A prosthetics clinic needs a myoelectric below-elbow prosthesis for the right arm: a hand with moving fingers and thumb on a rigid forearm socket, controlled by the muscles of the stump. Its wearers want to hold a can, carry something on the open palm, knock on a door, and make a V sign or a thumbs-up. The palm must turn from facing up to facing down and stay where it is set.

The clinic fits each device to one wearer. It sets the muscle threshold itself, and opens and repairs the device with ordinary hand tools. The device is worn indoors, in rooms up to 35 °C, against sweating skin. While it charges, the charger must have no path to the wearer.

The maker is a small prototype workshop. No moulds or press dies will be made for this product, and one technician assembles it by hand.

| Need | Target or limit |
|---|---|
| Yearly volume | 30 |
| Wearer's arm | stump ends 103 mm short of the elbow's condyles; 77 mm wide across them, 63 mm just above |
| Wrist joint to straight fingertip | at most 210 mm |
| Palm, without thumb | at most 100 mm wide, 55 mm thick |
| Mass, complete | 770 g |
| Payload | 0.3 kg gripped, 0.5 kg on the palm |
| Wearer leans on the palm | 200 N |
| Knock on a knuckle | 50 N |
| Fingertip or thumb tip pushed back | 20 N |
| Twist forced on the wrist at the end of its turn | 5 N m |
| Full closing of a finger | within 1 s |
| Palm turn | 180° |
| Drive supply | rechargeable, 7.4 V nominal |
| Hand's connection to the forearm | male M12 thread |

---

**What the loads decide**

1. *The wrist is sized by leaning, not by payload.* 200 N in the middle of the palm acts 63 mm ahead of the wrist ring's face: 200 × 0.063 = 12.6 N m. The 0.5 kg payload is only 5 N. A 0.3 kg object shared by four fingers asks 0.3 × 9.81 / 4 = 0.74 N at each pad.

**Five drives inside the hand**

2. *Each digit has its own micro servo.* One motor for all fingers would be lighter, but could not raise two fingers alone. Servos in the forearm would send five tendons through a wrist that turns 180°, where they would twist together. Four servos, each 12 mm wide, stand at 19 mm pitch in a 90 mm palm. The fifth sits in the thumb's base. Each gives 0.147 N m steadily and is limited to 0.25 N m.

3. *A 5 mm spool radius uses the servo's single turn.* Closing a finger draws 30 mm of line, or 348°. A 4 mm radius would need 435°, more than the servo has. A 6 mm radius would pull 0.147 / 0.006 = 24.5 N instead of 29 N.

4. *Crossed links tie the joints together.* With a tendon alone, 29 N at an arm of 4.7 mm puts 136 N mm on every joint. A load of 2.2 N on the pad asks 2.2 × 85 = 187 N mm at the knuckle but only 46 at the end joint, so the knuckle would open while the tip curled. Brass links 1.2 mm thick give the finger one freedom. The tendon's arms then sum to 10 mm when straight, and the pad gives (29 × 10 − 18) / 125 = 2.2 N.

5. *A torsion spring at each root opens the digit.* Wound up by 125° at 0.147 N mm a degree, it gives 18 N mm against about 10 N mm of finger weight.

6. *Steel pins carry the printed joints.* The pins are 2 mm, pressed into the forks and free in 2.1 mm holes in the tongues. At the root the tongue is the full 15 mm wide, because a sideways knock has its longest lever there. The 0.6 mm line runs over lips of 2 mm radius.

**Wrist and thumb set by the other hand**

7. *The wrist has friction and no motor.* The 5 N m twist is 20 times a servo's set limit, so a motor would need much heavier gears. A nut on the M12 stud squeezes a rubber washer instead. A 4 mm pin in a curved slot ends the turn. It takes 5000 / 10.5 = 476 N, or 34 MPa over its 3.5 mm in the slot. Across the 1 mm gap that the rubber washer keeps, this force bends it with 476 × 2.75 = 1309 N mm, or 208 MPa.

8. *The thumb swings on an M6 screw.* A disc spring presses its foot onto rubber with over 200 N. That should hold about 1.1 N m and slip under a knock.

9. *Four M3 × 40 screws clamp the neck end to end.* Printed layers are weak in tension. The screws run from an aluminium plate inside the palm, through wall and neck, into the stud. Under the lean, where the neck runs into its flange, the upper two take about 200 × 61.8 / (2 × 15) = 410 N each, or 82 MPa. Even if the stud's thread root, 9.85 mm over a 7 mm bore, took all 16.4 N m, it would see about 235 MPa. 7075-T6 yields near 500.

**A palm that is strung outside its shell**

10. *One carrier holds knuckles, servos and spools,* so tendons are threaded on the bench. A 50 N knock at mid-span gives 50 × 78 / 4 = 975 N mm, about 11 MPa in the front strip at its screw holes.

11. *A post props the face plate.* The spools' screws end 0.4 mm under the plate, so a 4 × 8 mm post on the carrier bears it between the middle spools.

**Holding on to the arm, and keeping charger and skin apart**

12. *The socket hangs on the condyles.* Its wings close in from 77 to 63 mm inside, to do without a harness. The wall is PA12, 3 mm thick around the stump and 2.4 mm between the wrist ring and the stump's end. A closed dome with a felt pad takes the stump's push and keeps sweat from the wrist.

13. *The cells go outside, on the thumb's side.* Between the stud's end and the dome there are 30 mm, and the two-cell holder is 77 mm long. Two 18650 cells in series give 7.4 V. All five servos at their limit draw about 2.6 A, but 2.6 × 7.4 / 6 = 3.2 A from a nearly empty pack. The 3.5 A resettable fuse holds less when warm, so its rating has to be worked out for that before release.

14. *The main switch changes both poles* between hand and charging jack, so the charger never meets the electrodes' circuit. The muscle amplifier has its own 9 V battery in a box on the other side, close to its electrodes.

15. *A grip is drawn tight, then eased* to about 0.25 W a servo. Vents in the palm and thumb block let the heat out.

**Making, at 30 a year**

- Hand shells, wrist neck, servo carrier, knuckles, segments, spring arbors and battery box: PETG, filament printed, with pin holes drilled afterwards. Finger segments lie on their backs, so their layers run along the finger.
- Socket, sensor box and terminal cap: PA12, sintered and painted. The socket's curved wall needs no mould this way.
- Wrist ring, stud and spools: aluminium, turned. The ring and stud are then drilled, the ring's slot is milled, and both are anodised; the spools' splines are broached.
- Electrodes: stainless steel, turned, with knurled shanks set in epoxy.
- Links, backing plate, rubber pads, grip bands and friction washers: laser-cut flat.
- Jack clip: laser-cut spring strip, bent.
- Controller and amplifier boards: FR4, with soldered parts.
- Return springs: coiled wire. Liner and end pad: formed over the stump's shape.
- Bought: servos, pins, inserts, screws, wrist bush, cells, switches, connectors.

**Leads**

- The battery, charging, signal and reference leads pass the walls of their cases in grommets, with a cable tie behind each to take the pull.
- The battery and signal leads hang in loops that take up the half turn of the wrist.
- The signal lead parts at an inline connector. If it parts in use, the digits stay where they are.

**Assembly and service**

1. Fit inserts, electrodes, end pad, liner, jack clip and both boxes to the socket.
2. Build each finger from tip to knuckle: link, next segment, pins; at the root, the spring goes in before the knuckle.
3. Slide the servos into the carrier, add spools and fingers, then thread and knot the tendons.
4. Build the thumb on its block.
5. Screw neck and stud to the empty palm, and hang the thumb.
6. Put the carrier in from the back, then chin, back cover with controller, and face plate.
7. Fit ring, washers and nut; screw the ring into the socket. Lower the back cover to plug in the battery leads, close it again, and join the signal lead.

The back cover opens with four screws. The tendons' outer knots are reached from the backs of the fingertips.

**Check against the brief**

- Length: met, 190.5 + 8 = 198.5 mm from the friction face on which the wrist turns, against 210.
- Palm: met, 90 mm wide against 100, and 48 mm thick with its pad against 55.
- Mass: missed. The estimate is about 880 g, of which socket, boxes and cells are about 435 g. Even without its two 45 g cells it would weigh 790 g, so no single piece cures this. Socket and boxes, about 435 − 90 − 46 = 299 g without their cells and 9 V battery, would have to lose over a third to save 110 g alone. Before release the hand must get lighter too, unless the clinic accepts 880 g.
- 0.3 kg gripped: to be tested. An eased grip pulls about 15 N, which leaves (15 × 10 − 18) / 125 = 1.1 N at a straight finger's pad against 0.74 N; whether a smooth can slips depends on the rubber.
- 0.5 kg on the palm: to be tested. Its 5 N are small beside the lean, but at the pad's edge they twist the wrist by 4.9 × 0.035 = 0.17 N m, which the friction washer has to hold.
- Lean of 200 N: the stud has margin. The neck screws' 82 MPa leaves out preload, and a tightening torque must be set that keeps the neck clamped as PETG creeps. The plate's sag toward the spools' screws, and the stress that the post puts on the carrier's 7 mm strip behind the servos, have to be worked out; then face plate, carrier, neck and socket are to be tested.
- Knuckle knock: to be tested; about 11 MPa in the carrier.
- Tip pushed back by 20 N: to be tested. At the knuckle's stop, 1.7 N m over 5.6 mm is 300 N, or 17 MPa.
- Wrist twist of 5 N m: not shown yet. The pin needs a named steel grade that bears its 208 MPa with margin; the printed neck is to be tested.
- Closing time: to be tested under load; 348° at 550°/s is 0.63 s without load.
- Palm turn: met, 180° between stops.
- Separate gestures: missed for the V sign. Five drives move the digits separately, but in a V sign the two raised fingers stay parallel; for a thumbs-up the other hand sets the thumb's swing and the wrist. Before release the index knuckle must point its finger away from the middle one, at an angle to be worked out against the tendon's path, the thumb's reach and the middle finger, toward which the index then folds as it closes.
- Arm fit: to be tested; the inside has the arm's widths, but the condyles must pass the narrower wings. Each wing has to give by up to (77 − 63) / 2 = 7 mm, and its stress at that is to be worked out first.
- 7.4 V and M12: met, by 2 × 3.7 V in series and the stud's male thread.
- Charger separation: missed. The switch parts the charger from the electrodes, but the charging jack's metal body can be touched. Before release a jack with a plastic body must replace it, with a clip whose grip is worked out for the new jack's width, and the new jack's insulation has to be measured.
- 35 °C room: to be tested; a holding servo is estimated at 51 °C.
- Muscle threshold: open. A key in the back cover works the controller's mode button, but how the clinic sets the threshold must be settled before release.
- Hand tools: the cases open with cross-head drivers and hex keys; changing pressed pins and epoxied electrodes is to be tried.
- Sweat: the electrodes' epoxy seal is to be tested.

The model does not yet have the changes named above as due before release: it still has the jack with the metal body, the 3.5 A fuse, the index knuckle parallel to the middle one, and the hand at its present weight.

Trade-offs I accept: a straight finger presses weakly. The thumb meets the index finger's tip but gives no pad-to-pad pinch. Nothing locks, so without power the fingers can be opened by hand. The finger joints are not sealed.

design.py (build123d, millimetres) builds the pieces and their assembly, and ends with product, the parts list, where each made piece names the folder of its shop programs. Its other words: bodies: what moves as one, the first standing still; joins: how the copies of a body hold; joints: a tree, each at 0 in the pose drawn; stops: copies that meet at the end of a range; loops: pins that close a linkage; couples: gears, screws, belts and cables; springs: their two ends; cables: drawn only; order: each copy with the way it comes from, and how far; show: about six seconds of the product at work; stands: false if it is held, hung or bolted down; mounted: what a wall, door or bench holds; limbs: a latch, tab or flap that bends as part of its piece; carries: the load of its use; yearly: how many are made in a year; spec: the ratings, loads, sizes and flows of such a product; drives: what moves each axis; tools: tool points with their payload. Part 1 of 4:

FILE: design.py
"""Printed myoelectric below-elbow prosthesis, right hand, held palm up."""
import math
from functools import cache

from build123d import *


AXIS_Z = 90  # the wrist's axis; x runs toward the little finger, y toward the elbow
CLEAR_M2, CLEAR_M3, SUNK_D = 2.3, 3.4, 6.9  # screw holes, and the mouth of an M3 countersink
SUNK_H = (SUNK_D - CLEAR_M3) / 2

# Fingers. In each segment X runs from its root pin toward the tip, Z toward the palm side, Y along the pin.
FINGER_W, FINGER_T, FINGER_R = 15, 14, 2.5
FIRST, MIDDLE, TIP = 42, 22, 30
LITTLE_FIRST, LITTLE_TIP = 32, 25
THUMB_FIRST, THUMB_TIP = 48, 48
TIP_ROUND, TIP_BACK = 2.4, 5
JOINT_R = FINGER_T / 2
JOINT_ROOM = JOINT_R + 0.3
SHOULDER = 4.2  # where a shoulder ends bluntly, on the back
TONGUE_W, SIDE_PLAY = 10.2, 0.5  # at a digit's root, where a sideways knock has its longest lever, the tongue is as wide as the finger
TONGUE_LEAD = 0.5  # chamfer that finds the fork
# Crossed links tie each joint to the one before it, so that a digit keeps its shape under a load on its pad
LINK_T, LINK_W, LINK_EYE, LINK_HOLE, LINK_Y, LINK_SLIT = 1.2, 2.4, 4.4, 2.05, 2.7, 1.6
ROOT_CRANK, MIDDLE_CRANK, TAIL_CRANK = (4.9, 138), (4.1, 127), (4.8, -138)  # radius and angle: a link runs from a pin on a fork's palm side to one in the next tongue's tail
CRANK_ROOM, TAIL_PIN_L = 1.25, 5  # a tongue's notch clears the axis of the fork's link pin by so much
CHANNEL_MOUTH, CHANNEL_END, CHANNEL_FLOOR = 5.8, 0.6, -6.3  # a link's way through its segment, which its eye can pass and whose walls keep it from bowing
LINK_IN, LINK_OUT = LINK_Y - LINK_SLIT / 2, LINK_Y + LINK_SLIT / 2
KNURL_L, TAIL_KNURL_L = 2, 1.3  # a tail pin's knurl ends within the tongue's outer cheek, clear of the link's eye
SLOT_W, CRADLE_R = 7, 4  # room in a digit's first tongue, beside the link; its round end centres the spring for its pin
SPRING_Y = LINK_IN - SLOT_W / 2
STOP_Z = -4.2  # the fork's nose, which the tongue's web meets when straight
PIN_D, PIN_TIGHT, PIN_FREE = 2, round(25.4 * 5 / 64, 3), 2.1  # a 5/64 inch hole takes the pin's knurled end
TENDON_D, DUCT_W, DUCT_FLOOR, LIP_R = 0.6, 2, 3.8, 2  # each duct's roof ends in a round lip, over which the tendon runs
TENDON_Z = JOINT_R - LIP_R - TENDON_D / 2  # a taut tendon bears on its duct's roof
FORK_LIP = JOINT_ROOM + LIP_R
ROOT_LIP, MIDDLE_LIP, END_LIP = FORK_LIP, 8, 5  # from the pin to the tongue's lip: the tendon's arm shrinks from joint to joint
BEAD_D, BEAD_L, BEAD_BORE, BEAD_AT, BEAD_Z = 4, 3, 0.8, 16.2, 0  # the tendon is knotted behind a bead, sunk in the fingertip's back
SEAT_H, SEAT_END, SEAT_LEAD = 1.3, 12.5, 1.5  # seats of the spring's legs
WIRE, COIL_D, COIL_PITCH, COILS, LEG = 0.65, 7.4, 0.66, 9, 11  # a return spring at each digit's root
COIL_R = (COIL_D - WIRE) / 2
FINGER_SPRING, THUMB_SPRING = 39, 11
SPRING_RATE, SPRING_PRELOAD = 0.147, 125  # N mm a degree, degrees: 18 N mm in a straight digit against 10 of its weight, and 32 N mm in a closed one
ARBOR_D, ARBOR_L, ARBOR_LEAD = 5.7, 6.6, 0.6  # it fills the coil, and keeps it on the pin's axis and off the tendon
BAND_T, BAND_SINK, BAND_END = 1, 0.5, -3.5
NARROW_BAND, SHORT_BAND, WIDE_BAND, LONG_BAND = 9, 13, 18, 24
FIRST_BAND_AT, TIP_BAND_AT, THUMB_BAND_AT = 9, 9, 18
KNUCKLE_Y, KNUCKLE_Z, KNUCKLE_PITCH = -96.5, 8.5, 22
KNUCKLE_W, KNUCKLE_BACK, KNUCKLE_PIN_L = KNUCKLE_PITCH - 0.3, 12.5, 21
KNUCKLE_SCREW = (-8.8, 6)
KEY = (3, 5, 1.4)  # locates each knuckle on the carrier
FINGERS = ["index", "middle", "ring", "little"]
FINGER_X = [(k - 1.5) * KNUCKLE_PITCH for k in range(4)]
CURL = [43, 35, 37, 42]  # at the knuckles
FINGER_RANGE, MIDDLE_RANGE, END_RANGE = 90, 91, 75  # to the stops; the links bring the outer joints within two degrees of theirs

# Palm, about the middle of the wrist ring's face
PALM_HALF, PALM_FRONT, PALM_REAR = 45, -104, -23.5
PALM_TOP, PALM_BOTTOM = 15.5, -15
TAPER_Y, TAPER = -76, 9  # the little finger's side narrows toward the wrist
HEEL_R, HEEL_LOW_R, CORNER_R = 14, 28, 4  # the heel rounds off toward the back of the hand
WALL, REAR_WALL, HEEL_WALL = 2.6, 7.5, 4  # the rear wall carries the neck and the thumb
WALL_FLANGE = (6, 4.2)  # stiffens the rear wall over the neck, and the thumb's side over its vents
WALL_END = KNUCKLE_Y + KNUCKLE_BACK + 0.1
PLATE_T, PLATE_FRONT = 2.5, -87.5
PAD_T, PAD_SINK, PAD_HALF, PAD_FRONT, PAD_REAR = 1.5, 0.5, 35, -85, -40.5
PAD_FRONT_R, PAD_REAR_R = 7, 10
COVER_RIM, COVER_BOTTOM, COVER_SLOPE, COVER_T, COVER_GRIP = -19.5, -29, 8, 2, 6  # the back's crown
BOSS_R = 3.6
FRONT_BOSSES = [(-39, -80.3), (39, -80.3)]
THUMB_BOSS, CARRIER_BOSS, HEEL_BOSS = (-39, -52), (33, -46), (31, -36)
VENT_W, VENT_PITCH, VENT_Y, VENTS, VENT_ROWS = 1.6, 4, -66, 5, [(-11, -7.5), (2, 9)]  # in the thumb's side, under and over the carrier
REAR_BOSSES = [(-17.5, -30), (17.5, -30)]
CARRIER_TOP, CARRIER_T = -1.5, 6
CARRIER_BOTTOM = CARRIER_TOP - CARRIER_T
CHIN_SCREW_X, CHIN_BOSSES = 38.5, [(-41, -95.5), (41, -95.5)]
BOARD_W, BOARD_L, BOARD_Y, BOARD_Z, BOARD_T, BOARD_R = 52, 52, -61, -24.5, 1.6, 2  # controller
BOARD_HOLES = [(-22, -22), (22, -22), (-14, 4.5), (14, 4.5)]
HEADER_ROW = [(-22 + 6.8 * k, 19.5) for k in range(6)]
SERVO_SOCKETS, SIGNAL_SOCKET = [HEADER_ROW[k] for k in (0, 2, 4, 5, 1)], HEADER_ROW[3]
POWER_SOCKET, POWER_PITCH, PIN_OFFSET = (20.3, 19.5), 3.96, 0.53
BUTTON, BUTTON_H, LAMP = (-11, -19), 1.5, (-11, -12.5)
KEY_W, KEY_L, KEY_T, KEY_GAP, KEY_PIP = 8, 12, 1.25, 0.6, 2.5  # a tongue of the back cover works the mode button
KEY_AT = (BUTTON[0], BUTTON[1] + BOARD_Y)

# Micro servo of the 23 x 12 x 27.5 class: ears on z = 0, output on the z axis, long end toward -x
SERVO_L, SERVO_W, SERVO_EARS, SERVO_EAR_T, SERVO_HOLES = 23, 12, 32, 2.5, 28
SERVO_UP, SERVO_DOWN, SERVO_AXIS = 6.8, 16.7, 6
SERVO_COLLAR, SERVO_COLLAR_H, SERVO_GEAR, SERVO_GEAR_X = 11.6, 4, 5.6, -6.6
SPLINE_D, SPLINE_H, SPLINE_TEETH, SPLINE_ROOT, SPLINE_GAP = 4.95, 3, 25, 4.52, 0.26
SPLINE_HOLE, SPLINE_FIT = 4.6, 0.02  # drilled, then broached to the servo's 25-tooth spline
SPLINE_RELIEF_D, SPLINE_RELIEF_W = 5.2, 0.6  # the broach runs out into it and sheds its chips, so that the floor seats on the servo's shaft
SERVO_MID = SERVO_AXIS - SERVO_L / 2
SERVO_LEAD_Z = 4 - SERVO_DOWN
SPLINE_TOP = SERVO_UP + SERVO_COLLAR_H + SPLINE_H
SERVO_PITCH, SERVO_Y = 19, -61.2  # the four finger servos
LEAD_NOTCH, SERVO_SHIFT = (1.5, 3.8), 4.2  # a finger servo goes in to one side, where its lead has a notch, and slides over its screw holes
PLATE_POST = (4, 8)  # on the carrier, between the middle spools: it keeps the loaded face plate off their screws
SPOOL_R, SPOOL_FLANGE, SPOOL_LOW, SPOOL_WEB = 5, 6.8, 11.2, 1.2
SPOOL_TOP, SPOOL_ROOT = SPLINE_TOP + SPOOL_WEB, SPOOL_R - TENDON_D / 2
GROOVE_Z, GROOVE_W, SPOOL_EYE, SPOOL_EYE_D = 13.2, 2, 5.3, 1

# Thumb. In its block X runs outward from the swing axis, Z toward the fingers.
SWING_X, SWING_Y, SWING_Z, SWING_LEAN, SWING_RANGE = -29, -24, 5, 9, 90
FOOT_R, FOOT_FRONT, FOOT_BACK = 8.5, -1.5, -17
TAIL_R, TAIL_W, SWING_STOP_L, SWING_STOP_W = 13, 6, 7, 6.5  # a post on the palm stops the foot's flank when upright, and its tail when swung out
BLOCK_FACE, BLOCK_LID_T, BLOCK_LOW, BLOCK_HIGH, BLOCK_TOP = 14.5, 1.6, 22, 70.5, 84  # the block's front and lid
BLOCK_STEM = [(12, FOOT_R, FOOT_BACK), (35, 12, -21), (46, 13, -22)]  # X, half width and Z of the back
BLOCK_HOOD = [BLOCK_STEM[-1], (56, 12.8, -21.8), (66, 12.2, -19.4), (77, 11.4, -13.2), (87, 10.4, -3)]
THUMB_FORK_W, THUMB_CRANK_W = 23, 23.4  # the hood's width at the joint's pin, and at the link's
THUMB_PIN, THUMB_SET = (79, 3.5), 14  # the open thumb leans toward the fingers
THUMB_CURL, THUMB_RANGE = 11, 82
BLOCK_SERVO, BLOCK_LEAD_X = (44, -2.5), 12.5
BLOCK_SCREWS = [(27.5, 0), (60, -9.3), (60, 9.3)]
BLOCK_PAD, BLOCK_PAD_T, BLOCK_PAD_R = (31, 56.5, -10, 10), 2, 3  # rubber on the lid, proud of its screws
FLANK_PAD, FLANK_PAD_Y, FLANK_PAD_R = (39, 50, -9, 11), -12, 1  # rubber on the flank toward the palm: from and to in X and Z, on a flat seat
BLOCK_VENTS, BLOCK_VENT_Z = (42, 50, 54), (-16, -6)  # in the far flank
BLOCK_SEAM = 0.5
PIVOT_D, PIVOT_L, PIVOT_FIT, PIVOT_FREE, PIVOT_WASHER = 6, 45, 6.05, 6.1, (12, 6.4, 1.6)  # the plain shank of an M6 cap screw is the journal
PIVOT_BOSS_R, PIVOT_BOSS_L, PIVOT_NUT_SINK, PIVOT_NUT = 8, 20, 3, (10, 5.2, 1.8)
DISC_D, DISC_BORE, DISC_T, DISC_H = 12.5, 6.2, 0.5, 0.62  # 0.85 high when free
SWING_WASHER = (2 * FOOT_R, 6.6, SWING_Y - FOOT_FRONT - PALM_REAR)

# Wrist. In its round pieces Z runs from the ring's face toward the elbow.
RING_D, RING_L, RING_RECESS, RING_WEB, RING_END, SPIGOT_D = 46, 7, 37, 9, 17, 40
NECK_W, NECK_T, NECK_SINK = 24, 19, 1.2
NECK_ROOT = 2.5  # the flange thickens by so much toward the neck
# Four screws run from a plate inside the palm through wall and neck into the stud, so that the neck's layers are only pressed
NECK_SCREW, NECK_SCREW_L, NECK_CORE, NECK_FLOOR = (8, 5.5), 40, (8, 11), -2
BACKING, BACKING_R, BACKING_SINK = (26, 21, 1.5), 2, 0.5
FLANGE_D, FLANGE_AT, FLANGE_T, FLANGE_SCREW_R = 36, 1.5, 2, 14.5
STUD_AT, STUD_FLANGE_T, STUD_D, STUD_PITCH, STUD_FIT, STUD_END = FLANGE_AT + FLANGE_T, 4.5, 12, 1.75, 11.95, 38  # M12
THREAD_AT, PILOT_D, PILOT_L = 19, 8, 2
STUD_BORE, STUD_BORE_L = 7, 26  # drilled for lightness
FRICTION_D, FRICTION_BORE, FRICTION_T = 36.5, 26, 1
BUSH_D, BUSH_L, BUSH_FLANGE = 14, 9, 20
WRIST_RANGE, WRIST_STOP_R, WRIST_STOP_D, WRIST_STOP_SINK, WRIST_SLOT_W, WRIST_SLOT_DEPTH = 90, 10.5, 4, 1, 4.4, 4
HANDSHAKE = 90  # the middle of the wrist's range: it turns from palm up, through thumb up, to palm down
RING_SCREW_AT, RING_SCREW_R, RING_SCREW_ANGLES = 13, 23.2, (45, 135, 225)

SOCKET_ROWS = [(7, 23, -23, 23), (31, 27.5, -30, 27.5), (55, 30, -36, 31), (79, 32, -39.5, 33.5), (103, 34, -41.5, 35.5),
               (127, 36, -43, 38.5), (151, 39, -44, 42), (175, 41.5, -44, 43.5),
               (199, 37.5, -44, 44), (223, 29, -44, 44)]  # the wings close in behind the elbow's condyles, from 77 to 63 inside, and carry the arm
SOCKET_WALL, BRIM_R = 3, 1.5
NOSE_WALL, NOSE_FROM, NOSE_TO = 2.4, 22, 66  # thinner between the wrist ring and the stump's end
PLINTH_RIM, PLINTH_DEPTH = 2, 14  # the sensor box's seat is hollow between its rim and its bosses
BRIM = [(135, 50), (137, 37), (148, 27.5), (170, 26), (194, 24.5), (207, 15), (209, -2), (201, -20), (186, -35), (172, -50)]  # behind the notch
LINER_T, LINER_FROM, LINER_TO = 2, 130, 168
END_PAD_FROM, END_PAD_TO, END_PAD_DOME, END_PAD_Z = 70, 93, 42, -3
SOCKET_END_T = 2  # a dome behind the pad takes the stump's push, and shuts its sweat off from the wrist
ELECTRODE_D, ELECTRODE_H, ELECTRODE_SHANK, ELECTRODE_L = 10, 3.6, 6, 8  # the knurled shank is set in epoxy, which seals it and takes its screw's torque
SOCKET_INSERT_HOLE = 4.4  # blind: the wall stays shut toward the skin
REFERENCE_BOSS, REFERENCE_WASHER, TAG_T = 0.3, (9, 3.2, 0.8), 0.3  # the boss stands proud of the shank, so that the screw clamps the wall
# A cap covers the reference electrode's terminal, and its foot clamps the lead; X runs along the lead
CAP_BACK, CAP_HOOD, CAP_END, CAP_HALF, CAP_H, CAP_ROOF, CAP_FOOT_H, CAP_SCREW = 6.5, 14.5, 21, 7.5, 5.6, 1.3, 3.5, (17.3, 4.5)
CAP_ROOM, CAP_SQUEEZE, CAP_SEAT_DEPTH, CAP_SEAT_FLARE = (5, 13, 2.6), 0.3, 9, 2

# Boxes. X runs toward the elbow, Z outward from the socket.
BOX_WALL = 2
SENSOR_L, SENSOR_W, SENSOR_H, SENSOR_R, SENSOR_SEAM = 70, 46, 30, 6, 13
SENSOR_AT, SENSOR_YAW = (35.3, 93, 1.5), 5
SENSOR_SWITCH, SWITCH_PANEL, SENSOR_VENTS = (-26.5, 2), 4, [(-14.5, -10), (-7.5, -2)]
SENSOR_LUG, SENSOR_SCREWS = (25.5, 17.5), [(-12, 17.5), (12, -17.5)]
AMP_L, AMP_W, AMP_Z, AMP_SCREW, AMP_ELECTRODES = 62, 22, 3.5, (-22, 0), [(7, 0), (27, 0)]  # amplifier
AMP_PADS = {"plus": (-28.5, 8.4), "minus": (-28.5, 4.2), "signal": (-24.5, -8.4), "ground": (-28.5, -8.4), "reference": (21.5, 8)}
BLOCK_CELL, BLOCK_CELL_AT, BLOCK_CELL_Z, BLOCK_CLIP = (46.2, 26.5, 17.5), 31.2, 10, 5.5  # 9 V battery
BATTERY_L, BATTERY_W, BATTERY_H, BATTERY_R, BATTERY_FLOOR, BATTERY_LID_T = 104, 45.6, 23.2, 3, 2.6, 1.6
BATTERY_AT, BATTERY_YAW, BATTERY_TILT = (-39.5, 133, -6), 5.7, 5
BATTERY_LEAD, BATTERY_WAIST, BATTERY_STEP, BATTERY_GROOVES = (-9.5, 14), (-42, 38), 0.6, (7, 14)
BATTERY_BOSS = (46.5, 17.3)
BATTERY_SWITCH, SWITCH_BAY = (5, 14), 4  # the main switch sits in a bay of the tray's rear wall, and the lid carries no wire
BATTERY_SCREWS = [(-46.4, 4), (39, -17), (39, 17)]  # beyond both ends of the holder, where a driver reaches them with the lid off
BATTERY_PADS = [(-50, -41, -5, 13, 6), (34, 44, -21.5, 21.5, 10)]  # the socket's seats under them: from, to, across and deep
HOLDER_L, HOLDER_W, HOLDER_H, HOLDER_FLOOR, HOLDER_X = 77, 41, 20, 1.5, -4.3  # for two 18650 cells
CELL_D, CELL_L, CELL_PITCH = 18.4, 65, 20
HOLDER_END, RIVET_D = 1.5, 3
CELL_ROOM, CELL_STUD = HOLDER_L - 2 * HOLDER_END, 1.2
CELL_SPRING = CELL_ROOM - CELL_L - CELL_STUD
GUARD, GUARD_X = (1, 24, 15), 35.85  # cell protection board
FUSE, FUSE_AT = (5, 20, 1), (46, -3)
JACK_D, JACK_L, CLIP_T, CLIP_W, CLIP_R, CLIP_TAB, CLIP_LIP, CLIP_SCREW = 6, 38, 0.25, 9, 1.2, 12, 1.5, -8.5
CLIP_GRIP, CLIP_SPRUNG = JACK_D / 2 - 0.1, 1  # the jack springs the clip up by so many degrees, and is pressed with about 8 N
CLIP_AT, CLIP_YAW, CLIP_TILT = (0.5, 100, 36.5), 9, 6
JACK_END, JACK_STOP = 8, (2.5, 9, 5.5)  # a slotted block takes the push of the charger's plug, and a tie behind it the pull
BARREL_D, BARREL_L, BARREL_AT, BARREL_YAW = 8, 29, (47, 49), 21  # inline connector, 5.5 x 2.1
BARREL_SLEEVE, BARREL_GAP = (5.5, 9.5), 2.4  # so much of the plug's sleeve stays bare between the two grips
GROMMET_HOLE, GROMMET_BORE, GROMMET_D, GROMMET_LIP, GROMMET_PANEL = 5, 3, 8, 1.5, 1.5
GROMMET_SINK = BOX_WALL - GROMMET_PANEL
LEAD_D, TIE_W, TIE_HEAD = 2.6, 2.5, (3.6, 5, 4.7)  # a tie behind each grommet takes the pull on its lead
TIE_AT = -GROMMET_PANEL - GROMMET_LIP - TIE_HEAD[2] / 2 - 0.3
SWITCH_HOLE, SWITCH_PIVOT, SWITCH_THROW, SWITCH_CASE, SWITCH_TAGS = 6.2, 6.9, 25, (13.2, 7.9, 9.7), [(-4.7, 0), (0, 0)]
MAIN_CASE, MAIN_TAGS = (13.2, 12.2, 9.7), [(x, y) for y in (2.4, -2.4) for x in (-4.7, 0, 4.7)]  # charge, pack and hand, for plus and then for minus

LOW = (Align.CENTER, Align.CENTER, Align.MIN)
HIGH = (Align.CENTER, Align.CENTER, Align.MAX)
CUT = Mode.SUBTRACT


def frame(origin, x, z):
    return Location(Plane(origin, x_dir=x, z_dir=z))


def up(x, y, z):
    return Pos(x, y, z)


def down(x, y, z):
    return frame((x, y, z), (1, 0, 0), (0, 0, -1))


def rearward(x, y, z):
    return frame((x, y, z), (1, 0, 0), (0, 1, 0))


def forward(x, y, z):
    return frame((x, y, z), (1, 0, 0), (0, -1, 0))


def under(seats, depth):
    return [seat * Pos(0, 0, -depth) for seat in seats]


# Places in the hand's frame. A seat is the face that a screw's head bears on, with Z toward the head.
KNUCKLES = [frame((x, KNUCKLE_Y, KNUCKLE_Z), (0, -1, 0), (0, 0, 1)) for x in FINGER_X]
FINGER_SERVOS = [frame(((k - 1.5) * SERVO_PITCH, SERVO_Y, CARRIER_TOP), (0, 1, 0), (0, 0, 1)) for k in range(4)]
SERVO_SIDES = [-1, 1, -1, 1]  # the two of a pair toward each other, which leaves a web between the pairs
EAR_SEATS = [up(SERVO_MID + side * SERVO_HOLES / 2, 0, SERVO_EAR_T) for side in (-1, 1)]
THUMB_BLOCK = Pos(SWING_X, SWING_Y, SWING_Z) * Rot(0, -SWING_LEAN, 0) * frame((0, 0, 0), (0, 0, 1), (0, -1, 0))
PLATE_SEATS = [up(*p, PALM_TOP + PLATE_T) for p in (*FRONT_BOSSES, THUMB_BOSS, HEEL_BOSS)]
CARRIER_SEATS = [down(*p, CARRIER_BOTTOM) for p in (*FRONT_BOSSES, THUMB_BOSS, CARRIER_BOSS)]
COVER_SEATS = [down(*p, PALM_BOTTOM - COVER_GRIP) for p in REAR_BOSSES]
CORNER_SEATS = [down(*p, PALM_BOTTOM - COVER_GRIP) for p in CHIN_BOSSES]
CHIN_SEATS = [forward(side * CHIN_SCREW_X, PALM_FRONT, CARRIER_TOP - CARRIER_T / 2) for side in (-1, 1)]
BACKING_SEAT = forward(0, PALM_REAR - REAR_WALL + BACKING_SINK, 0)
BACKING_HOLES = [up(i * NECK_SCREW[0], k * NECK_SCREW[1], BACKING[2]) for i in (-1, 1) for k in (-1, 1)]
NECK_SEATS = [BACKING_SEAT * hole for hole in BACKING_HOLES]
BOARD = Pos(0, BOARD_Y, BOARD_Z)
BOARD_SEATS = [BOARD * up(*p, BOARD_T) for p in BOARD_HOLES]
SIGNAL_GROMMET = frame((0, PALM_REAR - COVER_SLOPE / 2, (COVER_RIM + COVER_BOTTOM) / 2), (1, 0, 0), (0, COVER_RIM - COVER_BOTTOM, -COVER_SLOPE)) * Pos(0, 0, -GROMMET_SINK)
POWER_GROMMET = Pos(-30, 0, 0) * SIGNAL_GROMMET
THUMB_LEAD_X = -10.5
PIVOT = rearward(SWING_X, PALM_REAR, SWING_Z)
PIVOT_NUT_SEAT = PIVOT * down(0, 0, PIVOT_NUT_SINK - PIVOT_BOSS_L)
FOOT_SEAT = PIVOT * Pos(0, 0, SWING_Y - FOOT_BACK - PALM_REAR)
WRIST = rearward(0, 0, 0)
SENSOR = Pos(SENSOR_AT) * Rot(0, 0, -SENSOR_YAW) * frame((0, 0, 0), (0, 1, 0), (1, 0, 0))
BATTERY = Pos(BATTERY_AT) * Rot(0, 0, BATTERY_YAW) * Rot(BATTERY_TILT, 0, 0) * frame((0, 0, 0), (0, 1, 0), (-1, 0, 0))
CLIP = Pos(CLIP_AT) * Rot(0, 0, 90 + CLIP_YAW) * Rot(0, -CLIP_TILT, 0)
ELECTRODES = [*(SENSOR * up(*p, AMP_Z) for p in AMP_ELECTRODES), SENSOR * up(91, 8.5, 3.8) * Rot(0, 0, 180)]
CAP = ELECTRODES[-1] * Pos(0, 0, REFERENCE_BOSS)

# Places within one piece
KNUCKLE_FOOT = CARRIER_TOP - KNUCKLE_Z
KNUCKLE_SEATS = [down(KNUCKLE_SCREW[0], side * KNUCKLE_SCREW[1], KNUCKLE_FOOT - CARRIER_T) for side in (-1, 1)]
THUMB_ROOT = Pos(THUMB_PIN[0], 0, THUMB_PIN[1]) * Rot(0, -THUMB_SET, 0)
THUMB_SERVO = frame((BLOCK_SERVO[0], 0, BLOCK_SERVO[1]), (-1, 0, 0), (0, 0, 1))
FLANK_SEAT = forward(0, FLANK_PAD_Y, 0)
BLOCK_SEATS = [up(*p, BLOCK_FACE + BLOCK_LID_T) for p in BLOCK_SCREWS]
FLANGE_SEATS = [Rot(0, 0, 60 * k) * down(FLANGE_SCREW_R, 0, FLANGE_AT) for k in range(6)]
RING_SEATS = [Rot(0, 0, a) * frame((RING_SCREW_R, 0, RING_SCREW_AT), (0, 0, 1), (1, 0, 0)) for a in RING_SCREW_ANGLES]
NECK_HOLES = [down(i * NECK_SCREW[0], k * NECK_SCREW[1], STUD_AT) for i in (-1, 1) for k in (-1, 1)]
WRIST_STOP = up(0, -WRIST_STOP_R, STUD_AT)
SENSOR_SEATS = [up(*p, BOX_WALL) for p in SENSOR_SCREWS]
SENSOR_LID_SEATS = [forward(side * SENSOR_LUG[0], -SENSOR_W / 2, SENSOR_LUG[1]) for side in (-1, 1)]
SENSOR_GROMMETS = [frame((side * (SENSOR_L / 2 - GROMMET_SINK), y, z), (0, 0, 1), (side, 0, 0)) for side, y, z in ((-1, 0, 7.5), (1, 13.6, 7.2))]
AMP_SEAT = up(*AMP_SCREW, AMP_Z + BOARD_T)
HOLDER = Pos(HOLDER_X, 0, BATTERY_FLOOR)
CELL_BAYS = [frame((-side * CELL_ROOM / 2, side * CELL_PITCH / 2, HOLDER_FLOOR + CELL_D / 2), (0, 0, 1), (side, 0, 0)) for side in (-1, 1)]
BATTERY_SEATS = [up(*p, BATTERY_FLOOR) for p in BATTERY_SCREWS]
MAIN_SEAT = frame((BATTERY_L / 2 + SWITCH_BAY, *BATTERY_SWITCH), (0, 1, 0), (1, 0, 0))
BATTERY_LID_SEATS = [up(i * BATTERY_BOSS[0], k * BATTERY_BOSS[1], BATTERY_H + BATTERY_LID_T) for i in (-1, 1) for k in (-1, 1)]
BATTERY_GROMMETS = [frame((side * (BATTERY_L / 2 - GROMMET_SINK), *BATTERY_LEAD), (0, 0, 1), (side, 0, 0)) for side in (-1, 1)]
CLIP_SEAT = up(0, CLIP_SCREW, CLIP_T)
CAP_SEATS = [up(CAP_SCREW[0], side * CAP_SCREW[1], CAP_FOOT_H) for side in (-1, 1)]
SOCKET_INSERTS = [*(SENSOR * up(*p, 0) for p in SENSOR_SCREWS), *(BATTERY * s for s in under(BATTERY_SEATS, BATTERY_FLOOR)), CLIP * up(0, CLIP_SCREW, 0)]


# Features that many pieces share

def block(x0, x1, y0, y1, z0, z1, mode=Mode.ADD):
    with Locations(((x0 + x1) / 2, (y0 + y1) / 2, (z0 + z1) / 2)):
        Box(abs(x1 - x0), abs(y1 - y0), abs(z1 - z0), mode=mode)


def patch(x0, x1, y0, y1, mode=Mode.ADD):
    with Locations(((x0 + x1) / 2, (y0 + y1) / 2)):
        Rectangle(abs(x1 - x0), abs(y1 - y0), mode=mode)


def posts(places, r, z0, z1, mode=Mode.ADD):
    with Locations(*[(x, y, z0) for x, y in places]):
        Cylinder(r, z1 - z0, align=LOW, mode=mode)


def bore(seats, d, depth, lead=0.0):
    """Holes down from the seats, with a lead-in."""
    with Locations(*seats):
        Cylinder(d / 2, depth, align=HIGH, mode=CUT)
        if lead:
            Cone(d / 2, d / 2 + lead, lead, align=HIGH, mode=CUT)


def clear(seats, d, height):
    """Room above the seats."""
    with Locations(*seats):
        Cylinder(d / 2, height, align=LOW, mode=CUT)


def insert_holes(seats, d=3, depth=5):
    bore(seats, d + 1, depth, 0.3)


def grommet_holes(seats):
    """Each wall is spot-faced to the grommet's groove."""
    bore(seats, GROMMET_HOLE, GROMMET_PANEL + 1)
    clear(seats, GROMMET_D + 0.6, 2 * BOX_WALL)


def turned(*profile):
    """A solid of revolution about Z from (radius, z) points."""
    with BuildPart() as piece:
        with BuildSketch(Plane.XZ):
            Polygon(*profile, align=None)
        revolve(axis=Axis.Z)
    return piece.part


# Fingers

def bend_room(bend, side):
    """The palm side of a joint, up to where the other segment's face lies at the end of its bend: that is its stop."""
    face = [(Rot(0, -bend, 0) * Pos(along, 0, JOINT_R)).position for along in (0, 20)]
    corners = [(0, 0), (side * 20, 0), *((side * p.X, p.Z) for p in reversed(face))]
    Polygon(*corners[::side], align=None)


def polar(radius, angle):
    """A place in a joint's plane, so far from its pin."""
    return Pos(radius * math.cos(math.radians(angle)), 0, radius * math.sin(math.radians(angle)))


def layer(sketch, y0, y1, mode=Mode.ADD):
    """A sketch in the joint's plane, extruded along the pin."""
    extrude(Pos(0, y0, 0) * sketch, amount=abs(y1 - y0), dir=(0, y1 - y0, 0), mode=mode)


@cache
def fork_room(bend, side=0):
    """What is taken from the end of a segment to make a fork round its pin, for a tongue that bends so far.
    A link ends on that side of the tongue, and the nose stands on the other; at a digit's root there is none, and a spring instead."""
    floor = -COIL_R - WIRE / 2
    nose, slot = (-side * LINK_OUT / 2, LINK_OUT) if side else (SPRING_Y, SLOT_W)
    with BuildPart() as room:
        with BuildSketch(Plane.XZ):
            Circle(JOINT_ROOM)
            bend_room(bend, 1)
            patch(-JOINT_ROOM, 14, JOINT_R, 16)
            patch(-SHOULDER, 14, -JOINT_ROOM, 0)
        extrude(amount=((TONGUE_W if side else FINGER_W) + SIDE_PLAY) / 2, both=True)
        block(-JOINT_ROOM, 0, nose - (slot - SIDE_PLAY) / 2, nose + (slot - SIDE_PLAY) / 2, -JOINT_ROOM, STOP_Z, CUT)
        if side:
            block(-JOINT_ROOM, 0, -LINK_OUT, LINK_OUT, 0, JOINT_R)
        else:
            with BuildSketch(Plane.XZ, mode=Mode.PRIVATE) as seat:
                patch(-JOINT_ROOM, 0, 0, JOINT_R)
                patch(-SEAT_END, 0, floor, floor + SEAT_H)
                Polygon((-JOINT_ROOM - SEAT_LEAD, floor + SEAT_H), (0, floor + SEAT_H), (0, 0), (SEAT_LEAD - JOINT_ROOM, floor + SEAT_H + SEAT_LEAD), align=None)
            layer(seat.sketch, LINK_IN, LINK_IN - SLOT_W)
    return room.part


@cache
def tongue_room(lip, bend, side, crank):
    """What is taken from the root of a segment to leave a tongue, with a slit for the link that ends on that side, or a slot for the spring.
    Its notch swings past the pin on which the next link begins."""
    floor, mouth, tongue = -COIL_R - WIRE / 2, lip - LIP_R, TONGUE_W if side else FINGER_W
    with BuildPart() as room:
        with BuildSketch(Plane.XZ):
            Circle(JOINT_ROOM)
            bend_room(bend, -1)
            patch(-9, SHOULDER, -9, 0)
        extrude(amount=FINGER_W, both=True)
        block(-25, 25, -tongue / 2, tongue / 2, -25, 25, CUT)
        block(-9, mouth, -LINK_OUT, LINK_OUT, DUCT_FLOOR, 9)
        if side:
            block(-9, 0, side * LINK_IN, side * LINK_OUT, -9, 9)
            block(-9, 0, 0, -side * LINK_OUT, -9, 9)
            with BuildSketch(Plane.YZ):
                Polygon((tongue / 2, JOINT_R - TONGUE_LEAD), (tongue / 2, JOINT_ROOM), (tongue / 2 - TONGUE_LEAD - JOINT_ROOM + JOINT_R, JOINT_ROOM), align=None)
                mirror(about=Plane.YZ)
            revolve(axis=Axis((0, 0, 0), (0, -1, 0)), revolution_arc=180)
        else:
            with BuildSketch(Plane.XZ, mode=Mode.PRIVATE) as cradle:
                Circle(CRADLE_R)
                patch(-9, 0, -9, 9)
                patch(0, CRADLE_R, 0, 9)
            layer(cradle.sketch, LINK_IN, LINK_IN - SLOT_W)
            block(0, SEAT_END, LINK_IN - SLOT_W, SPRING_Y, floor, floor + SEAT_H)
        if crank:
            start, end = (polar(crank[0], crank[1] - turn).position for turn in (0, bend))
            with BuildSketch(Plane.XZ):
                patch(-9, end.X + CRANK_ROOM, min(start.Z, end.Z) - CRANK_ROOM, 9)
                Circle(crank[0] - CRANK_ROOM, mode=CUT)
            extrude(amount=tongue / 2, both=True)
    return room.part


def link_channel(length, side):
    """It falls from the palm side of one joint to the back of the next."""
    with BuildSketch(Plane.XZ, mode=Mode.PRIVATE) as channel:
        Polygon((-9, 9), (-9, 0), (0, 0), (length - SHOULDER, CHANNEL_FLOOR), (length, CHANNEL_FLOOR), (length, CHANNEL_END),
                (length - CHANNEL_MOUTH, CHANNEL_END), (CHANNEL_MOUTH, CHANNEL_MOUTH), (CHANNEL_MOUTH, 9), align=None)
    layer(channel.sketch, side * LINK_IN, side * LINK_OUT, CUT)


def tail_seat(side):
    """Where a link's pin enters the tail of a tongue."""
    return polar(*TAIL_CRANK) * (rearward if side > 0 else forward)(0, side * TONGUE_W / 2, 0)


@cache
def duct(start, end, anchor=False):
    """The tendon's way under a roof from one round lip to the next; at an anchor it turns toward the back, round a lip of the floor."""
    roof = JOINT_R - LIP_R
    with BuildPart() as way:
        with BuildSketch(Plane.XZ):
            patch(start - LIP_R - 1, end + (DUCT_W / 2 if anchor else LIP_R + 1), DUCT_FLOOR, JOINT_R)
            patch(start, end + anchor * DUCT_W, roof, JOINT_R, CUT)
            with Locations((start, JOINT_R), *([] if anchor else [(end, JOINT_R)])):
                Circle(LIP_R, mode=CUT)
            if anchor:
                turn = (end - TENDON_D / 2 - LIP_R, DUCT_FLOOR - LIP_R)
                patch(turn[0], end + DUCT_W / 2, turn[1], DUCT_FLOOR)
                with Locations(turn):
                    Circle(LIP_R, mode=CUT)
                patch(turn[0] + LIP_R, end + DUCT_W / 2, BEAD_Z, turn[1])
        extrude(amount=DUCT_W / 2, both=True)
    return way.part


def root_duct(root):
    """Through the wall behind a digit's first fork; it flares sideways toward the spool."""
    start = LIP_R - KNUCKLE_BACK
    add(root * duct(start, -FORK_LIP), mode=CUT)
    with BuildSketch(Plane(root * Pos(0, 0, DUCT_FLOOR))) as flare:
        Polygon((start, -DUCT_W / 2), (start, DUCT_W / 2), (start - 2 * LIP_R, DUCT_W), (start - 2 * LIP_R, -DUCT_W), align=None)
    extrude(flare.sketch, amount=JOINT_R - LIP_R - DUCT_FLOOR, mode=CUT)


def pin_hole(place, d, width):
    bore([place * rearward(0, width / 2, 0), place * forward(0, -width / 2, 0)], d, width, 0.3)


def band_section(outside):
    with BuildSketch(Plane.YZ) as section:
        RectangleRounded(FINGER_W + 2 * outside, FINGER_T + 2 * outside, FINGER_R + outside)
        RectangleRounded(FINGER_W - 2 * BAND_SINK, FINGER_T - 2 * BAND_SINK, FINGER_R - BAND_SINK, mode=CUT)
        patch(-FINGER_W, FINGER_W, -FINGER_T, BAND_END, CUT)
    return section.sketch


LIPS, CRANKS, LINK_SIDES = (ROOT_LIP, MIDDLE_LIP, END_LIP), (ROOT_CRANK, MIDDLE_CRANK), (0, 1, -1)  # by joint, from a digit's root


def make_segment(joint, length, bend, fork_bend=0, band=0, band_at=0, fork_link=False):
    """The finger or thumb segment that turns on that joint: a tongue at its root, and a fork or a fingertip at its end."""
    tip, lip, link = not fork_bend, LIPS[joint], LINK_SIDES[joint]
    with BuildPart() as segment:
        with BuildSketch(Plane.YZ.offset(-JOINT_R)):
            RectangleRounded(FINGER_W, FINGER_T, FINGER_R)
        extrude(amount=length + (JOINT_R if tip else 2 * JOINT_R))
        if tip:
            fillet(segment.faces().sort_by(Axis.X)[-1].edges(), TIP_ROUND)
        with BuildSketch(Plane.XZ) as side:
            patch(0, length + tip, -JOINT_R, JOINT_R)
            if tip:
                chamfer(side.vertices().group_by(Axis.X)[-1].sort_by(Axis.Y)[0], TIP_BACK + 1)
                fillet(side.vertices().group_by(Axis.X)[-1].sort_by(Axis.Y)[0], 6)
            with Locations((0, 0), *([] if tip else [(length, 0)])):
                Circle(JOINT_R)
        extrude(amount=FINGER_W, both=True, mode=Mode.INTERSECT)
        add(tongue_room(lip, bend, link, None if tip else CRANKS[joint]), mode=CUT)
        pin_hole(Pos(), PIN_FREE, TONGUE_W if link else FINGER_W)
        if link:
            bore([tail_seat(link)], PIN_TIGHT, TONGUE_W / 2, 0.3)
        if tip:
            add(duct(lip, BEAD_AT, anchor=True), mode=CUT)
            bore([down(BEAD_AT, 0, -JOINT_R)], BEAD_D + 0.3, JOINT_R + BEAD_Z, 0.3)
        else:
            fork = Pos(length, 0, 0)
            add([duct(lip, length - FORK_LIP), fork * fork_room(fork_bend, LINK_SIDES[joint + 1])], mode=CUT)
            link_channel(length, LINK_SIDES[joint + 1])
            pin_hole(fork, PIN_TIGHT, FINGER_W)
            if fork_link:
                pin_hole(fork * polar(*MIDDLE_CRANK), PIN_TIGHT, FINGER_W)
        if band:
            extrude(Pos(band_at - 0.1, 0, 0) * band_section(BAND_T), amount=band + 0.2, dir=(1, 0, 0), mode=CUT)
    return segment.part


def make_first_segment():
    return make_segment(0, FIRST, FINGER_RANGE, MIDDLE_RANGE, NARROW_BAND, FIRST_BAND_AT, fork_link=True)


def make_middle_segment():
    return make_segment(1, MIDDLE, MIDDLE_RANGE, END_RANGE)


def make_fingertip():
    return make_segment(2, TIP, END_RANGE, band=WIDE_BAND, band_at=TIP_BAND_AT)


def make_little_first_segment():
    return make_segment(0, LITTLE_FIRST, FINGER_RANGE, MIDDLE_RANGE, NARROW_BAND, FIRST_BAND_AT, fork_link=True)


def make_little_fingertip():
    return make_segment(2, LITTLE_TIP, END_RANGE, band=SHORT_BAND, band_at=TIP_BAND_AT)


def make_thumb_segment():
    return make_segment(0, THUMB_FIRST, THUMB_RANGE, THUMB_RANGE, WIDE_BAND, FIRST_BAND_AT)


def make_thumb_tip():
    return make_segment(1, THUMB_TIP, THUMB_RANGE, band=LONG_BAND, band_at=THUMB_BAND_AT)


def link_length(length, crank):
    """From eye to eye, for a segment so long: both of its joints are straight together."""
    return ((Pos(length, 0, 0) * polar(*TAIL_CRANK)).position - polar(*crank).position).length


def make_link(length, crank):
    eyes = [(0, 0), (link_length(length, crank), 0)]
    with BuildPart() as link:
        with BuildSketch():
            patch(0, eyes[1][0], -LINK_W / 2, LINK_W / 2)
            with Locations(*eyes):
                Circle(LINK_EYE / 2)
                Circle(LINK_HOLE / 2, mode=CUT)
        extrude(amount=LINK_T)
    return link.part


def make_finger_link():
    return make_link(FIRST, ROOT_CRANK)


def make_little_link():
    return make_link(LITTLE_FIRST, ROOT_CRANK)


def make_thumb_link():
    return make_link(THUMB_FIRST, ROOT_CRANK)


def make_end_link():
    return make_link(MIDDLE, MIDDLE_CRANK)


def make_band(length):
    """A rubber strip wrapped over the palm side and both flanks of a segment."""
    with BuildPart() as band:
        extrude(band_section(BAND_T - BAND_SINK), amount=length, dir=(1, 0, 0))
    return band.part


def make_narrow_band():
    return make_band(NARROW_BAND)


def make_short_band():
    return make_band(SHORT_BAND)


def make_wide_band():
    return make_band(WIDE_BAND)


def make_long_band():
    return make_band(LONG_BAND)


def make_knuckle():
    with BuildPart() as knuckle:
        with BuildSketch(Plane.XZ):
            patch(-KNUCKLE_BACK, JOINT_R, KNUCKLE_FOOT, 0)
            patch(-KNUCKLE_BACK, 0, 0, PALM_TOP - KNUCKLE_Z - 0.1)
            Circle(JOINT_R)
        extrude(amount=KNUCKLE_W / 2, both=True)
        add(fork_room(FINGER_RANGE), mode=CUT)
        for place in (Pos(), polar(*ROOT_CRANK)):
            pin_hole(place, PIN_TIGHT, KNUCKLE_W)
        root_duct(Pos())
        insert_holes(under(KNUCKLE_SEATS, CARRIER_T), depth=4.6)
        with Locations((KNUCKLE_SCREW[0], 0, KNUCKLE_FOOT)):
            Box(KEY[0] + 0.3, KEY[1] + 0.3, KEY[2] + 0.4, align=LOW, mode=CUT)
    return knuckle.part


def make_spring(bent):
    """A torsion spring as it sits in a joint that is bent so far; closing the joint winds it tighter."""
    width = (COILS + bent / 360) * COIL_PITCH
    with BuildPart() as spring:
        with Locations(rearward(0, 0, 0)):
            Cylinder(COIL_R + WIRE / 2 - 0.02, width + WIRE)
            Cylinder(COIL_R - WIRE / 2, width + WIRE, mode=CUT)
        with Locations(frame((0, width / 2 - 0.02, -COIL_R), (0, 1, 0), (-1, 0, 0)),
                       Rot(0, -bent, 0) * frame((0, 0.02 - width / 2, -COIL_R), (0, 1, 0), (1, 0, 0))):
            Cylinder(WIRE / 2, LEG, align=LOW)
    return spring.part


def make_finger_spring():
    return make_spring(FINGER_SPRING)


def make_thumb_spring():
    return make_spring(THUMB_SPRING)


def make_spring_arbor():
    with BuildPart() as arbor:
        Cylinder(ARBOR_D / 2, ARBOR_L, align=LOW)
        chamfer(arbor.edges().filter_by(GeomType.CIRCLE).sort_by(Axis.Z)[-1], 0.3)
        bore([up(0, 0, ARBOR_L), down(0, 0, 0)], PIN_FREE, ARBOR_L, ARBOR_LEAD)
    return arbor.part


def spline_outline(outside, root, gap):
    """The corners of the spline's teeth, with a gap so wide between two."""
    corners = [(outside, -gap), (root, -gap), (root, gap), (outside, gap)]
    return [tuple(Vector(math.sqrt(d * d - w * w) / 2, w / 2).rotate(Axis.Z, 360 * k / SPLINE_TEETH))[:2] for k in range(SPLINE_TEETH) for d, w in corners]


SPLINE_SEAT = spline_outline(SPLINE_D + SPLINE_FIT, SPLINE_HOLE, SPLINE_GAP - SPLINE_FIT)


def make_spool():
    """The tendon is knotted through an eye in the upper flange; its slack is taken up by the servo's zero, which can lie anywhere round the turn."""
    low, high = GROOVE_Z - GROOVE_W / 2, GROOVE_Z + GROOVE_W / 2
    with BuildPart() as spool:
        add(turned((CLEAR_M2 / 2, SPOOL_LOW), (SPOOL_FLANGE, SPOOL_LOW), (SPOOL_FLANGE, low), (SPOOL_ROOT, low),
                   (SPOOL_ROOT, high), (SPOOL_FLANGE, high), (SPOOL_FLANGE, SPOOL_TOP), (CLEAR_M2 / 2, SPOOL_TOP)))
        with BuildSketch(Plane.XY.offset(SPOOL_LOW)):
            Polygon(*SPLINE_SEAT, align=None)
        extrude(amount=SPLINE_TOP - SPOOL_LOW, mode=CUT)
        bore([up(0, 0, SPLINE_TOP)], SPLINE_RELIEF_D, SPLINE_RELIEF_W)
        bore([up(SPOOL_EYE, 0, SPOOL_TOP)], SPOOL_EYE_D, SPOOL_TOP - high)
    return spool.part


# Palm

def palm_plan(inset=0.0, z=0.0, front=None, rear=None):
    """The palm's outline, so far inside its skin."""
    half, slope = PALM_HALF - inset, math.tan(math.radians(TAPER))
    heel = HEEL_R + (HEEL_LOW_R - HEEL_R) * min((PALM_TOP - z) / (PALM_TOP - PALM_BOTTOM), 1)
    front = PALM_FRONT + inset if front is None else front
    rear = PALM_REAR - inset if rear is None else rear
    with BuildSketch(Plane.XY.offset(z)) as plan:
        Polygon((-half, front), (half, front), (half, TAPER_Y), (half - (rear - TAPER_Y) * slope, rear), (-half, rear), align=None)
        fillet(plan.vertices().group_by(Axis.Y)[-1].sort_by(Axis.X)[-1], heel - inset)
        fillet(plan.vertices().group_by(Axis.X)[0].sort_by(Axis.Y)[-1], max(CORNER_R - inset, 1))
        fillet(plan.vertices().group_by(Axis.Y)[0], max(2 - inset, 0.5))
    return plan.sketch


def servo_window(servo, depth, seats, shift=0.0, pilot=5.5):
    """Room for the case, with a notch for its lead so far to one side, and the pilot holes of its screws."""
    with Locations(servo * Pos(SERVO_MID, shift / 2, 0)):
        Box(SERVO_L + 0.5, SERVO_W + 0.5 + abs(shift), depth, align=HIGH, mode=CUT)
    with Locations(servo * Pos(SERVO_AXIS, shift, 0)):
        Box(2 * LEAD_NOTCH[0], LEAD_NOTCH[1], depth, align=HIGH, mode=CUT)
    bore(under([servo * seat for seat in seats], SERVO_EAR_T), 1.6, pilot)


def backing_plan(plane, grow):
    with BuildSketch(plane) as plan:
        RectangleRounded(BACKING[0] + 2 * grow, BACKING[1] + 2 * grow, BACKING_R + grow)
    return plan.sketch


def make_backing_plate():
    with BuildPart() as plate:
        extrude(backing_plan(Plane.XY, 0), amount=BACKING[2])
        bore(BACKING_HOLES, CLEAR_M3, BACKING[2])
    return plate.part

def make_palm():
    """The side and rear walls; the knuckles and the chin close the front."""
    inner = PALM_REAR - REAR_WALL
    with BuildPart() as palm:
        loft([palm_plan(0, z) for z in (PALM_BOTTOM, PALM_TOP)], ruled=True)
        with BuildPart(mode=Mode.PRIVATE) as room:
            loft([palm_plan(WALL, z, rear=PALM_REAR - HEEL_WALL) for z in (PALM_BOTTOM, PALM_TOP)], ruled=True)
            block(-50, 50, inner, 0, PALM_BOTTOM, PALM_TOP, CUT)
        add(room.part, mode=CUT)
        block(-50, 50, PALM_FRONT, WALL_END, PALM_BOTTOM, PALM_TOP, CUT)
        for (x, y), low in zip([*FRONT_BOSSES, THUMB_BOSS, CARRIER_BOSS, HEEL_BOSS], [CARRIER_TOP] * 4 + [PALM_TOP - 8]):
            posts([(x, y)], BOSS_R, low, PALM_TOP)
            block(x, x + math.copysign(5, x), y - BOSS_R, y + 2.4, low, PALM_TOP)
        block(1 - PALM_HALF, HEEL_BOSS[0], inner - WALL_FLANGE[0], inner + 1, PALM_TOP - WALL_FLANGE[1], PALM_TOP)
        block(1 - PALM_HALF, WALL + WALL_FLANGE[0] - PALM_HALF, FRONT_BOSSES[0][1], inner, PALM_TOP - WALL_FLANGE[1], PALM_TOP)
        for x, y in REAR_BOSSES:
            with BuildSketch(Plane.YZ.offset(x)):
                face, wall = y - BOSS_R, inner + 1
                Polygon((face, PALM_BOTTOM), (wall, PALM_BOTTOM), (wall, PALM_BOTTOM + 6 + wall - face), (face, PALM_BOTTOM + 6), align=None)
            extrude(amount=BOSS_R - 0.2, both=True)
        insert_holes([*under(PLATE_SEATS, PLATE_T), *under(CARRIER_SEATS, CARRIER_T), *under(COVER_SEATS, COVER_GRIP)])
        with BuildSketch(Plane.XZ.offset(-PALM_REAR)):  # the neck's pocket
            RectangleRounded(NECK_W + 0.4, NECK_T + 0.4, 1.7)
        extrude(amount=NECK_SINK, taper=45, mode=CUT)
        extrude(backing_plan(Plane(BACKING_SEAT), 0.2), amount=BACKING_SINK, taper=-45, mode=CUT)
        bore(NECK_SEATS, CLEAR_M3, REAR_WALL + BACKING[2])
        with BuildSketch(Plane.XZ.offset(1 - PALM_REAR)):  # the thumb pivot's boss, tied to the side wall
            with Locations((SWING_X, SWING_Z)):
                Circle(PIVOT_BOSS_R)
            patch(SWING_X - PIVOT_BOSS_R, SWING_X + PIVOT_BOSS_R, SWING_Z, PALM_TOP)
        extrude(amount=PIVOT_BOSS_L - 1)
        block(1 - PALM_HALF, SWING_X, PALM_REAR - PIVOT_BOSS_L, inner, PALM_TOP - WALL_FLANGE[1], PALM_TOP)
        block(1 - PALM_HALF, SWING_X, PALM_REAR - PIVOT_BOSS_L, PALM_REAR - PIVOT_BOSS_L + WALL, SWING_Z - PIVOT_BOSS_R / 2, PALM_TOP)
        bore([PIVOT], PIVOT_FIT, PIVOT_BOSS_L, 0.4)
        with BuildSketch(Plane(PIVOT_NUT_SEAT)):
            RegularPolygon(PIVOT_NUT[0] / 2 + 0.15, 6, major_radius=False)
        extrude(amount=PIVOT_NUT_SINK, mode=CUT)
        block(SWING_X + FOOT_R, SWING_X + FOOT_R + SWING_STOP_W, PALM_REAR, PALM_REAR + SWING_STOP_L, SWING_Z + TAIL_W / 2, PALM_TOP)
        for low, high in VENT_ROWS:
            with Locations((-PALM_HALF, VENT_Y, low)):
                with GridLocations(0, VENT_PITCH, 1, VENTS):
                    Box(2 * WALL + 1, VENT_W, high - low, align=LOW, mode=CUT)
        block(THUMB_LEAD_X - 2.2, THUMB_LEAD_X + 2.2, inner - WALL_FLANGE[0], PALM_REAR, PALM_TOP - 2.4, PALM_TOP, CUT)
    return palm.part


def pad_plan(grow, z):
    with BuildSketch(Plane.XY.offset(z)) as plan:
        patch(-PAD_HALF - grow, PAD_HALF + grow, PAD_FRONT - grow, PAD_REAR + grow)
        fillet(plan.vertices().group_by(Axis.Y)[-1], PAD_REAR_R + grow)
        fillet(plan.vertices().group_by(Axis.Y)[0], PAD_FRONT_R + grow)
    return plan.sketch


def make_face_plate():
    with BuildPart() as plate:
        extrude(palm_plan(z=PALM_TOP, front=PLATE_FRONT), amount=PLATE_T)
        chamfer(plate.faces().sort_by(Axis.Z)[-1].edges(), 0.8)
        extrude(pad_plan(0.2, PALM_TOP + PLATE_T - PAD_SINK), amount=PAD_SINK, mode=CUT)
        bore(PLATE_SEATS, CLEAR_M3, PLATE_T, SUNK_H)
    return plate.part


def make_palm_pad():
    with BuildPart() as pad:
        extrude(pad_plan(0, 0), amount=PAD_T)
    return pad.part


def make_chin():
    """Closes the palm under the knuckles, and takes the back cover's front screws."""
    with BuildPart() as chin:
        extrude(palm_plan(0, PALM_BOTTOM), amount=CARRIER_TOP - 0.2 - PALM_BOTTOM)
        chamfer(chin.faces().sort_by(Axis.Z)[0].edges(), 0.4)
        extrude(palm_plan(WALL, PALM_BOTTOM), amount=-PALM_BOTTOM, mode=CUT)
        block(-50, 50, WALL_END - 0.3, 0, PALM_BOTTOM, 0, CUT)
        posts(CHIN_BOSSES, BOSS_R - 0.2, PALM_BOTTOM, CARRIER_BOTTOM - 0.5)
        insert_holes(under(CORNER_SEATS, COVER_GRIP))
        bore(CHIN_SEATS, 3.2, WALL)
    return chin.part


def make_back_cover():
    """A tray for the controller."""
    floor = COVER_BOTTOM + COVER_T
    floor_inset = WALL + COVER_SLOPE * (COVER_RIM - floor) / (COVER_RIM - COVER_BOTTOM)
    with BuildPart() as cover:
        loft([palm_plan(COVER_SLOPE, COVER_BOTTOM), palm_plan(0, COVER_RIM)], ruled=True)
        extrude(palm_plan(0, COVER_RIM), amount=PALM_BOTTOM - COVER_RIM)
        with BuildPart(mode=Mode.PRIVATE) as room:
            loft([palm_plan(floor_inset, floor), palm_plan(WALL, COVER_RIM)], ruled=True)
            extrude(palm_plan(WALL, COVER_RIM), amount=-COVER_RIM)
            posts(CHIN_BOSSES, 4.6, COVER_BOTTOM, 0, CUT)
        add(room.part, mode=CUT)
        clear(CORNER_SEATS, 6.2, 10)
        bore(CORNER_SEATS, CLEAR_M3, COVER_GRIP)
        posts(REAR_BOSSES, 4.8, COVER_BOTTOM, PALM_BOTTOM)
        clear(COVER_SEATS, SUNK_D, 10)
        bore(COVER_SEATS, CLEAR_M3, COVER_GRIP, SUNK_H)
        posts([(x, y + BOARD_Y) for x, y in BOARD_HOLES], 3.2, floor, BOARD_Z)
        insert_holes(under(BOARD_SEATS, BOARD_T), 2, 3.7)
        (x, y), half = KEY_AT, KEY_W / 2
        block(x - half - KEY_GAP, x + KEY_L, y - half - KEY_GAP, y + half + KEY_GAP, COVER_BOTTOM, floor, CUT)
        block(x - half, x + KEY_L, y - half, y + half, COVER_BOTTOM, COVER_BOTTOM + KEY_T)
        posts([(x, y)], KEY_PIP / 2, COVER_BOTTOM, BOARD_Z - BUTTON_H - 0.25)
        bore([up(LAMP[0], LAMP[1] + BOARD_Y, floor)], 2, COVER_T)  # for the lamp
        grommet_holes([POWER_GROMMET, SIGNAL_GROMMET])
        x, y, z = POWER_GROMMET.position  # a slit to the rim lets the battery leads out with their plug on
        block(x - 0.9, x + 0.9, y - 2, PALM_REAR, z, PALM_BOTTOM, CUT)
    return cover.part


def make_servo_carrier():
    """Carries the knuckles and their four servos, so that the fingers are strung outside the palm."""
    rear, ear = THUMB_BOSS[1] + 4, CARRIER_BOSS[1] + 4
    with BuildPart() as carrier:
        extrude(palm_plan(WALL + 0.3, CARRIER_BOTTOM, front=PALM_FRONT + WALL), amount=CARRIER_T)
        block(-50, CARRIER_BOSS[0] - 5, rear, 0, CARRIER_BOTTOM, CARRIER_TOP, CUT)
        block(-50, 50, ear, 0, CARRIER_BOTTOM, CARRIER_TOP, CUT)
        for servo, side in zip(FINGER_SERVOS, SERVO_SIDES):
            servo_window(servo, CARRIER_T, EAR_SEATS, side * SERVO_SHIFT, pilot=CARRIER_T)
        with Locations(*[k * Pos(KNUCKLE_SCREW[0], 0, KNUCKLE_FOOT) for k in KNUCKLES]):
            Box(*KEY, align=LOW)
        with Locations((0, SERVO_Y, CARRIER_TOP)):
            Box(*PLATE_POST, PALM_TOP - CARRIER_TOP, align=LOW)
        bore([*CARRIER_SEATS, *(k * seat for k in KNUCKLES for seat in KNUCKLE_SEATS)], CLEAR_M3, CARRIER_T)
        bore(under(CHIN_SEATS, WALL), 2.3, 8.5, 0.3)
        with Locations((0, KNUCKLE_Y + 1, CARRIER_TOP)):
            Box(2 * CHIN_SCREW_X - 9, 6, CARRIER_T - 2, align=HIGH, mode=CUT)
    return carrier.part


def make_board(length, width, holes):
    with BuildPart() as board:
        with BuildSketch():
            RectangleRounded(length, width, BOARD_R)
        extrude(amount=BOARD_T)
        for x, y, d in holes:
            bore([up(x, y, BOARD_T)], d, BOARD_T)
    return board.part


def make_controller_board():
    pins = [(POWER_SOCKET[0] + PIN_OFFSET, POWER_SOCKET[1] + side * POWER_PITCH / 2, 1.7) for side in (-1, 1)]
    return make_board(BOARD_W, BOARD_L, [*((*p, 2.2) for p in BOARD_HOLES), *pins])


# Thumb

def block_section(x, half, back):
    with BuildSketch(Plane.YZ.offset(x)) as section:
        patch(-half, half, back, BLOCK_FACE + BLOCK_LID_T + 0.6)
        fillet(section.vertices(), 2.8)
    return section.sketch
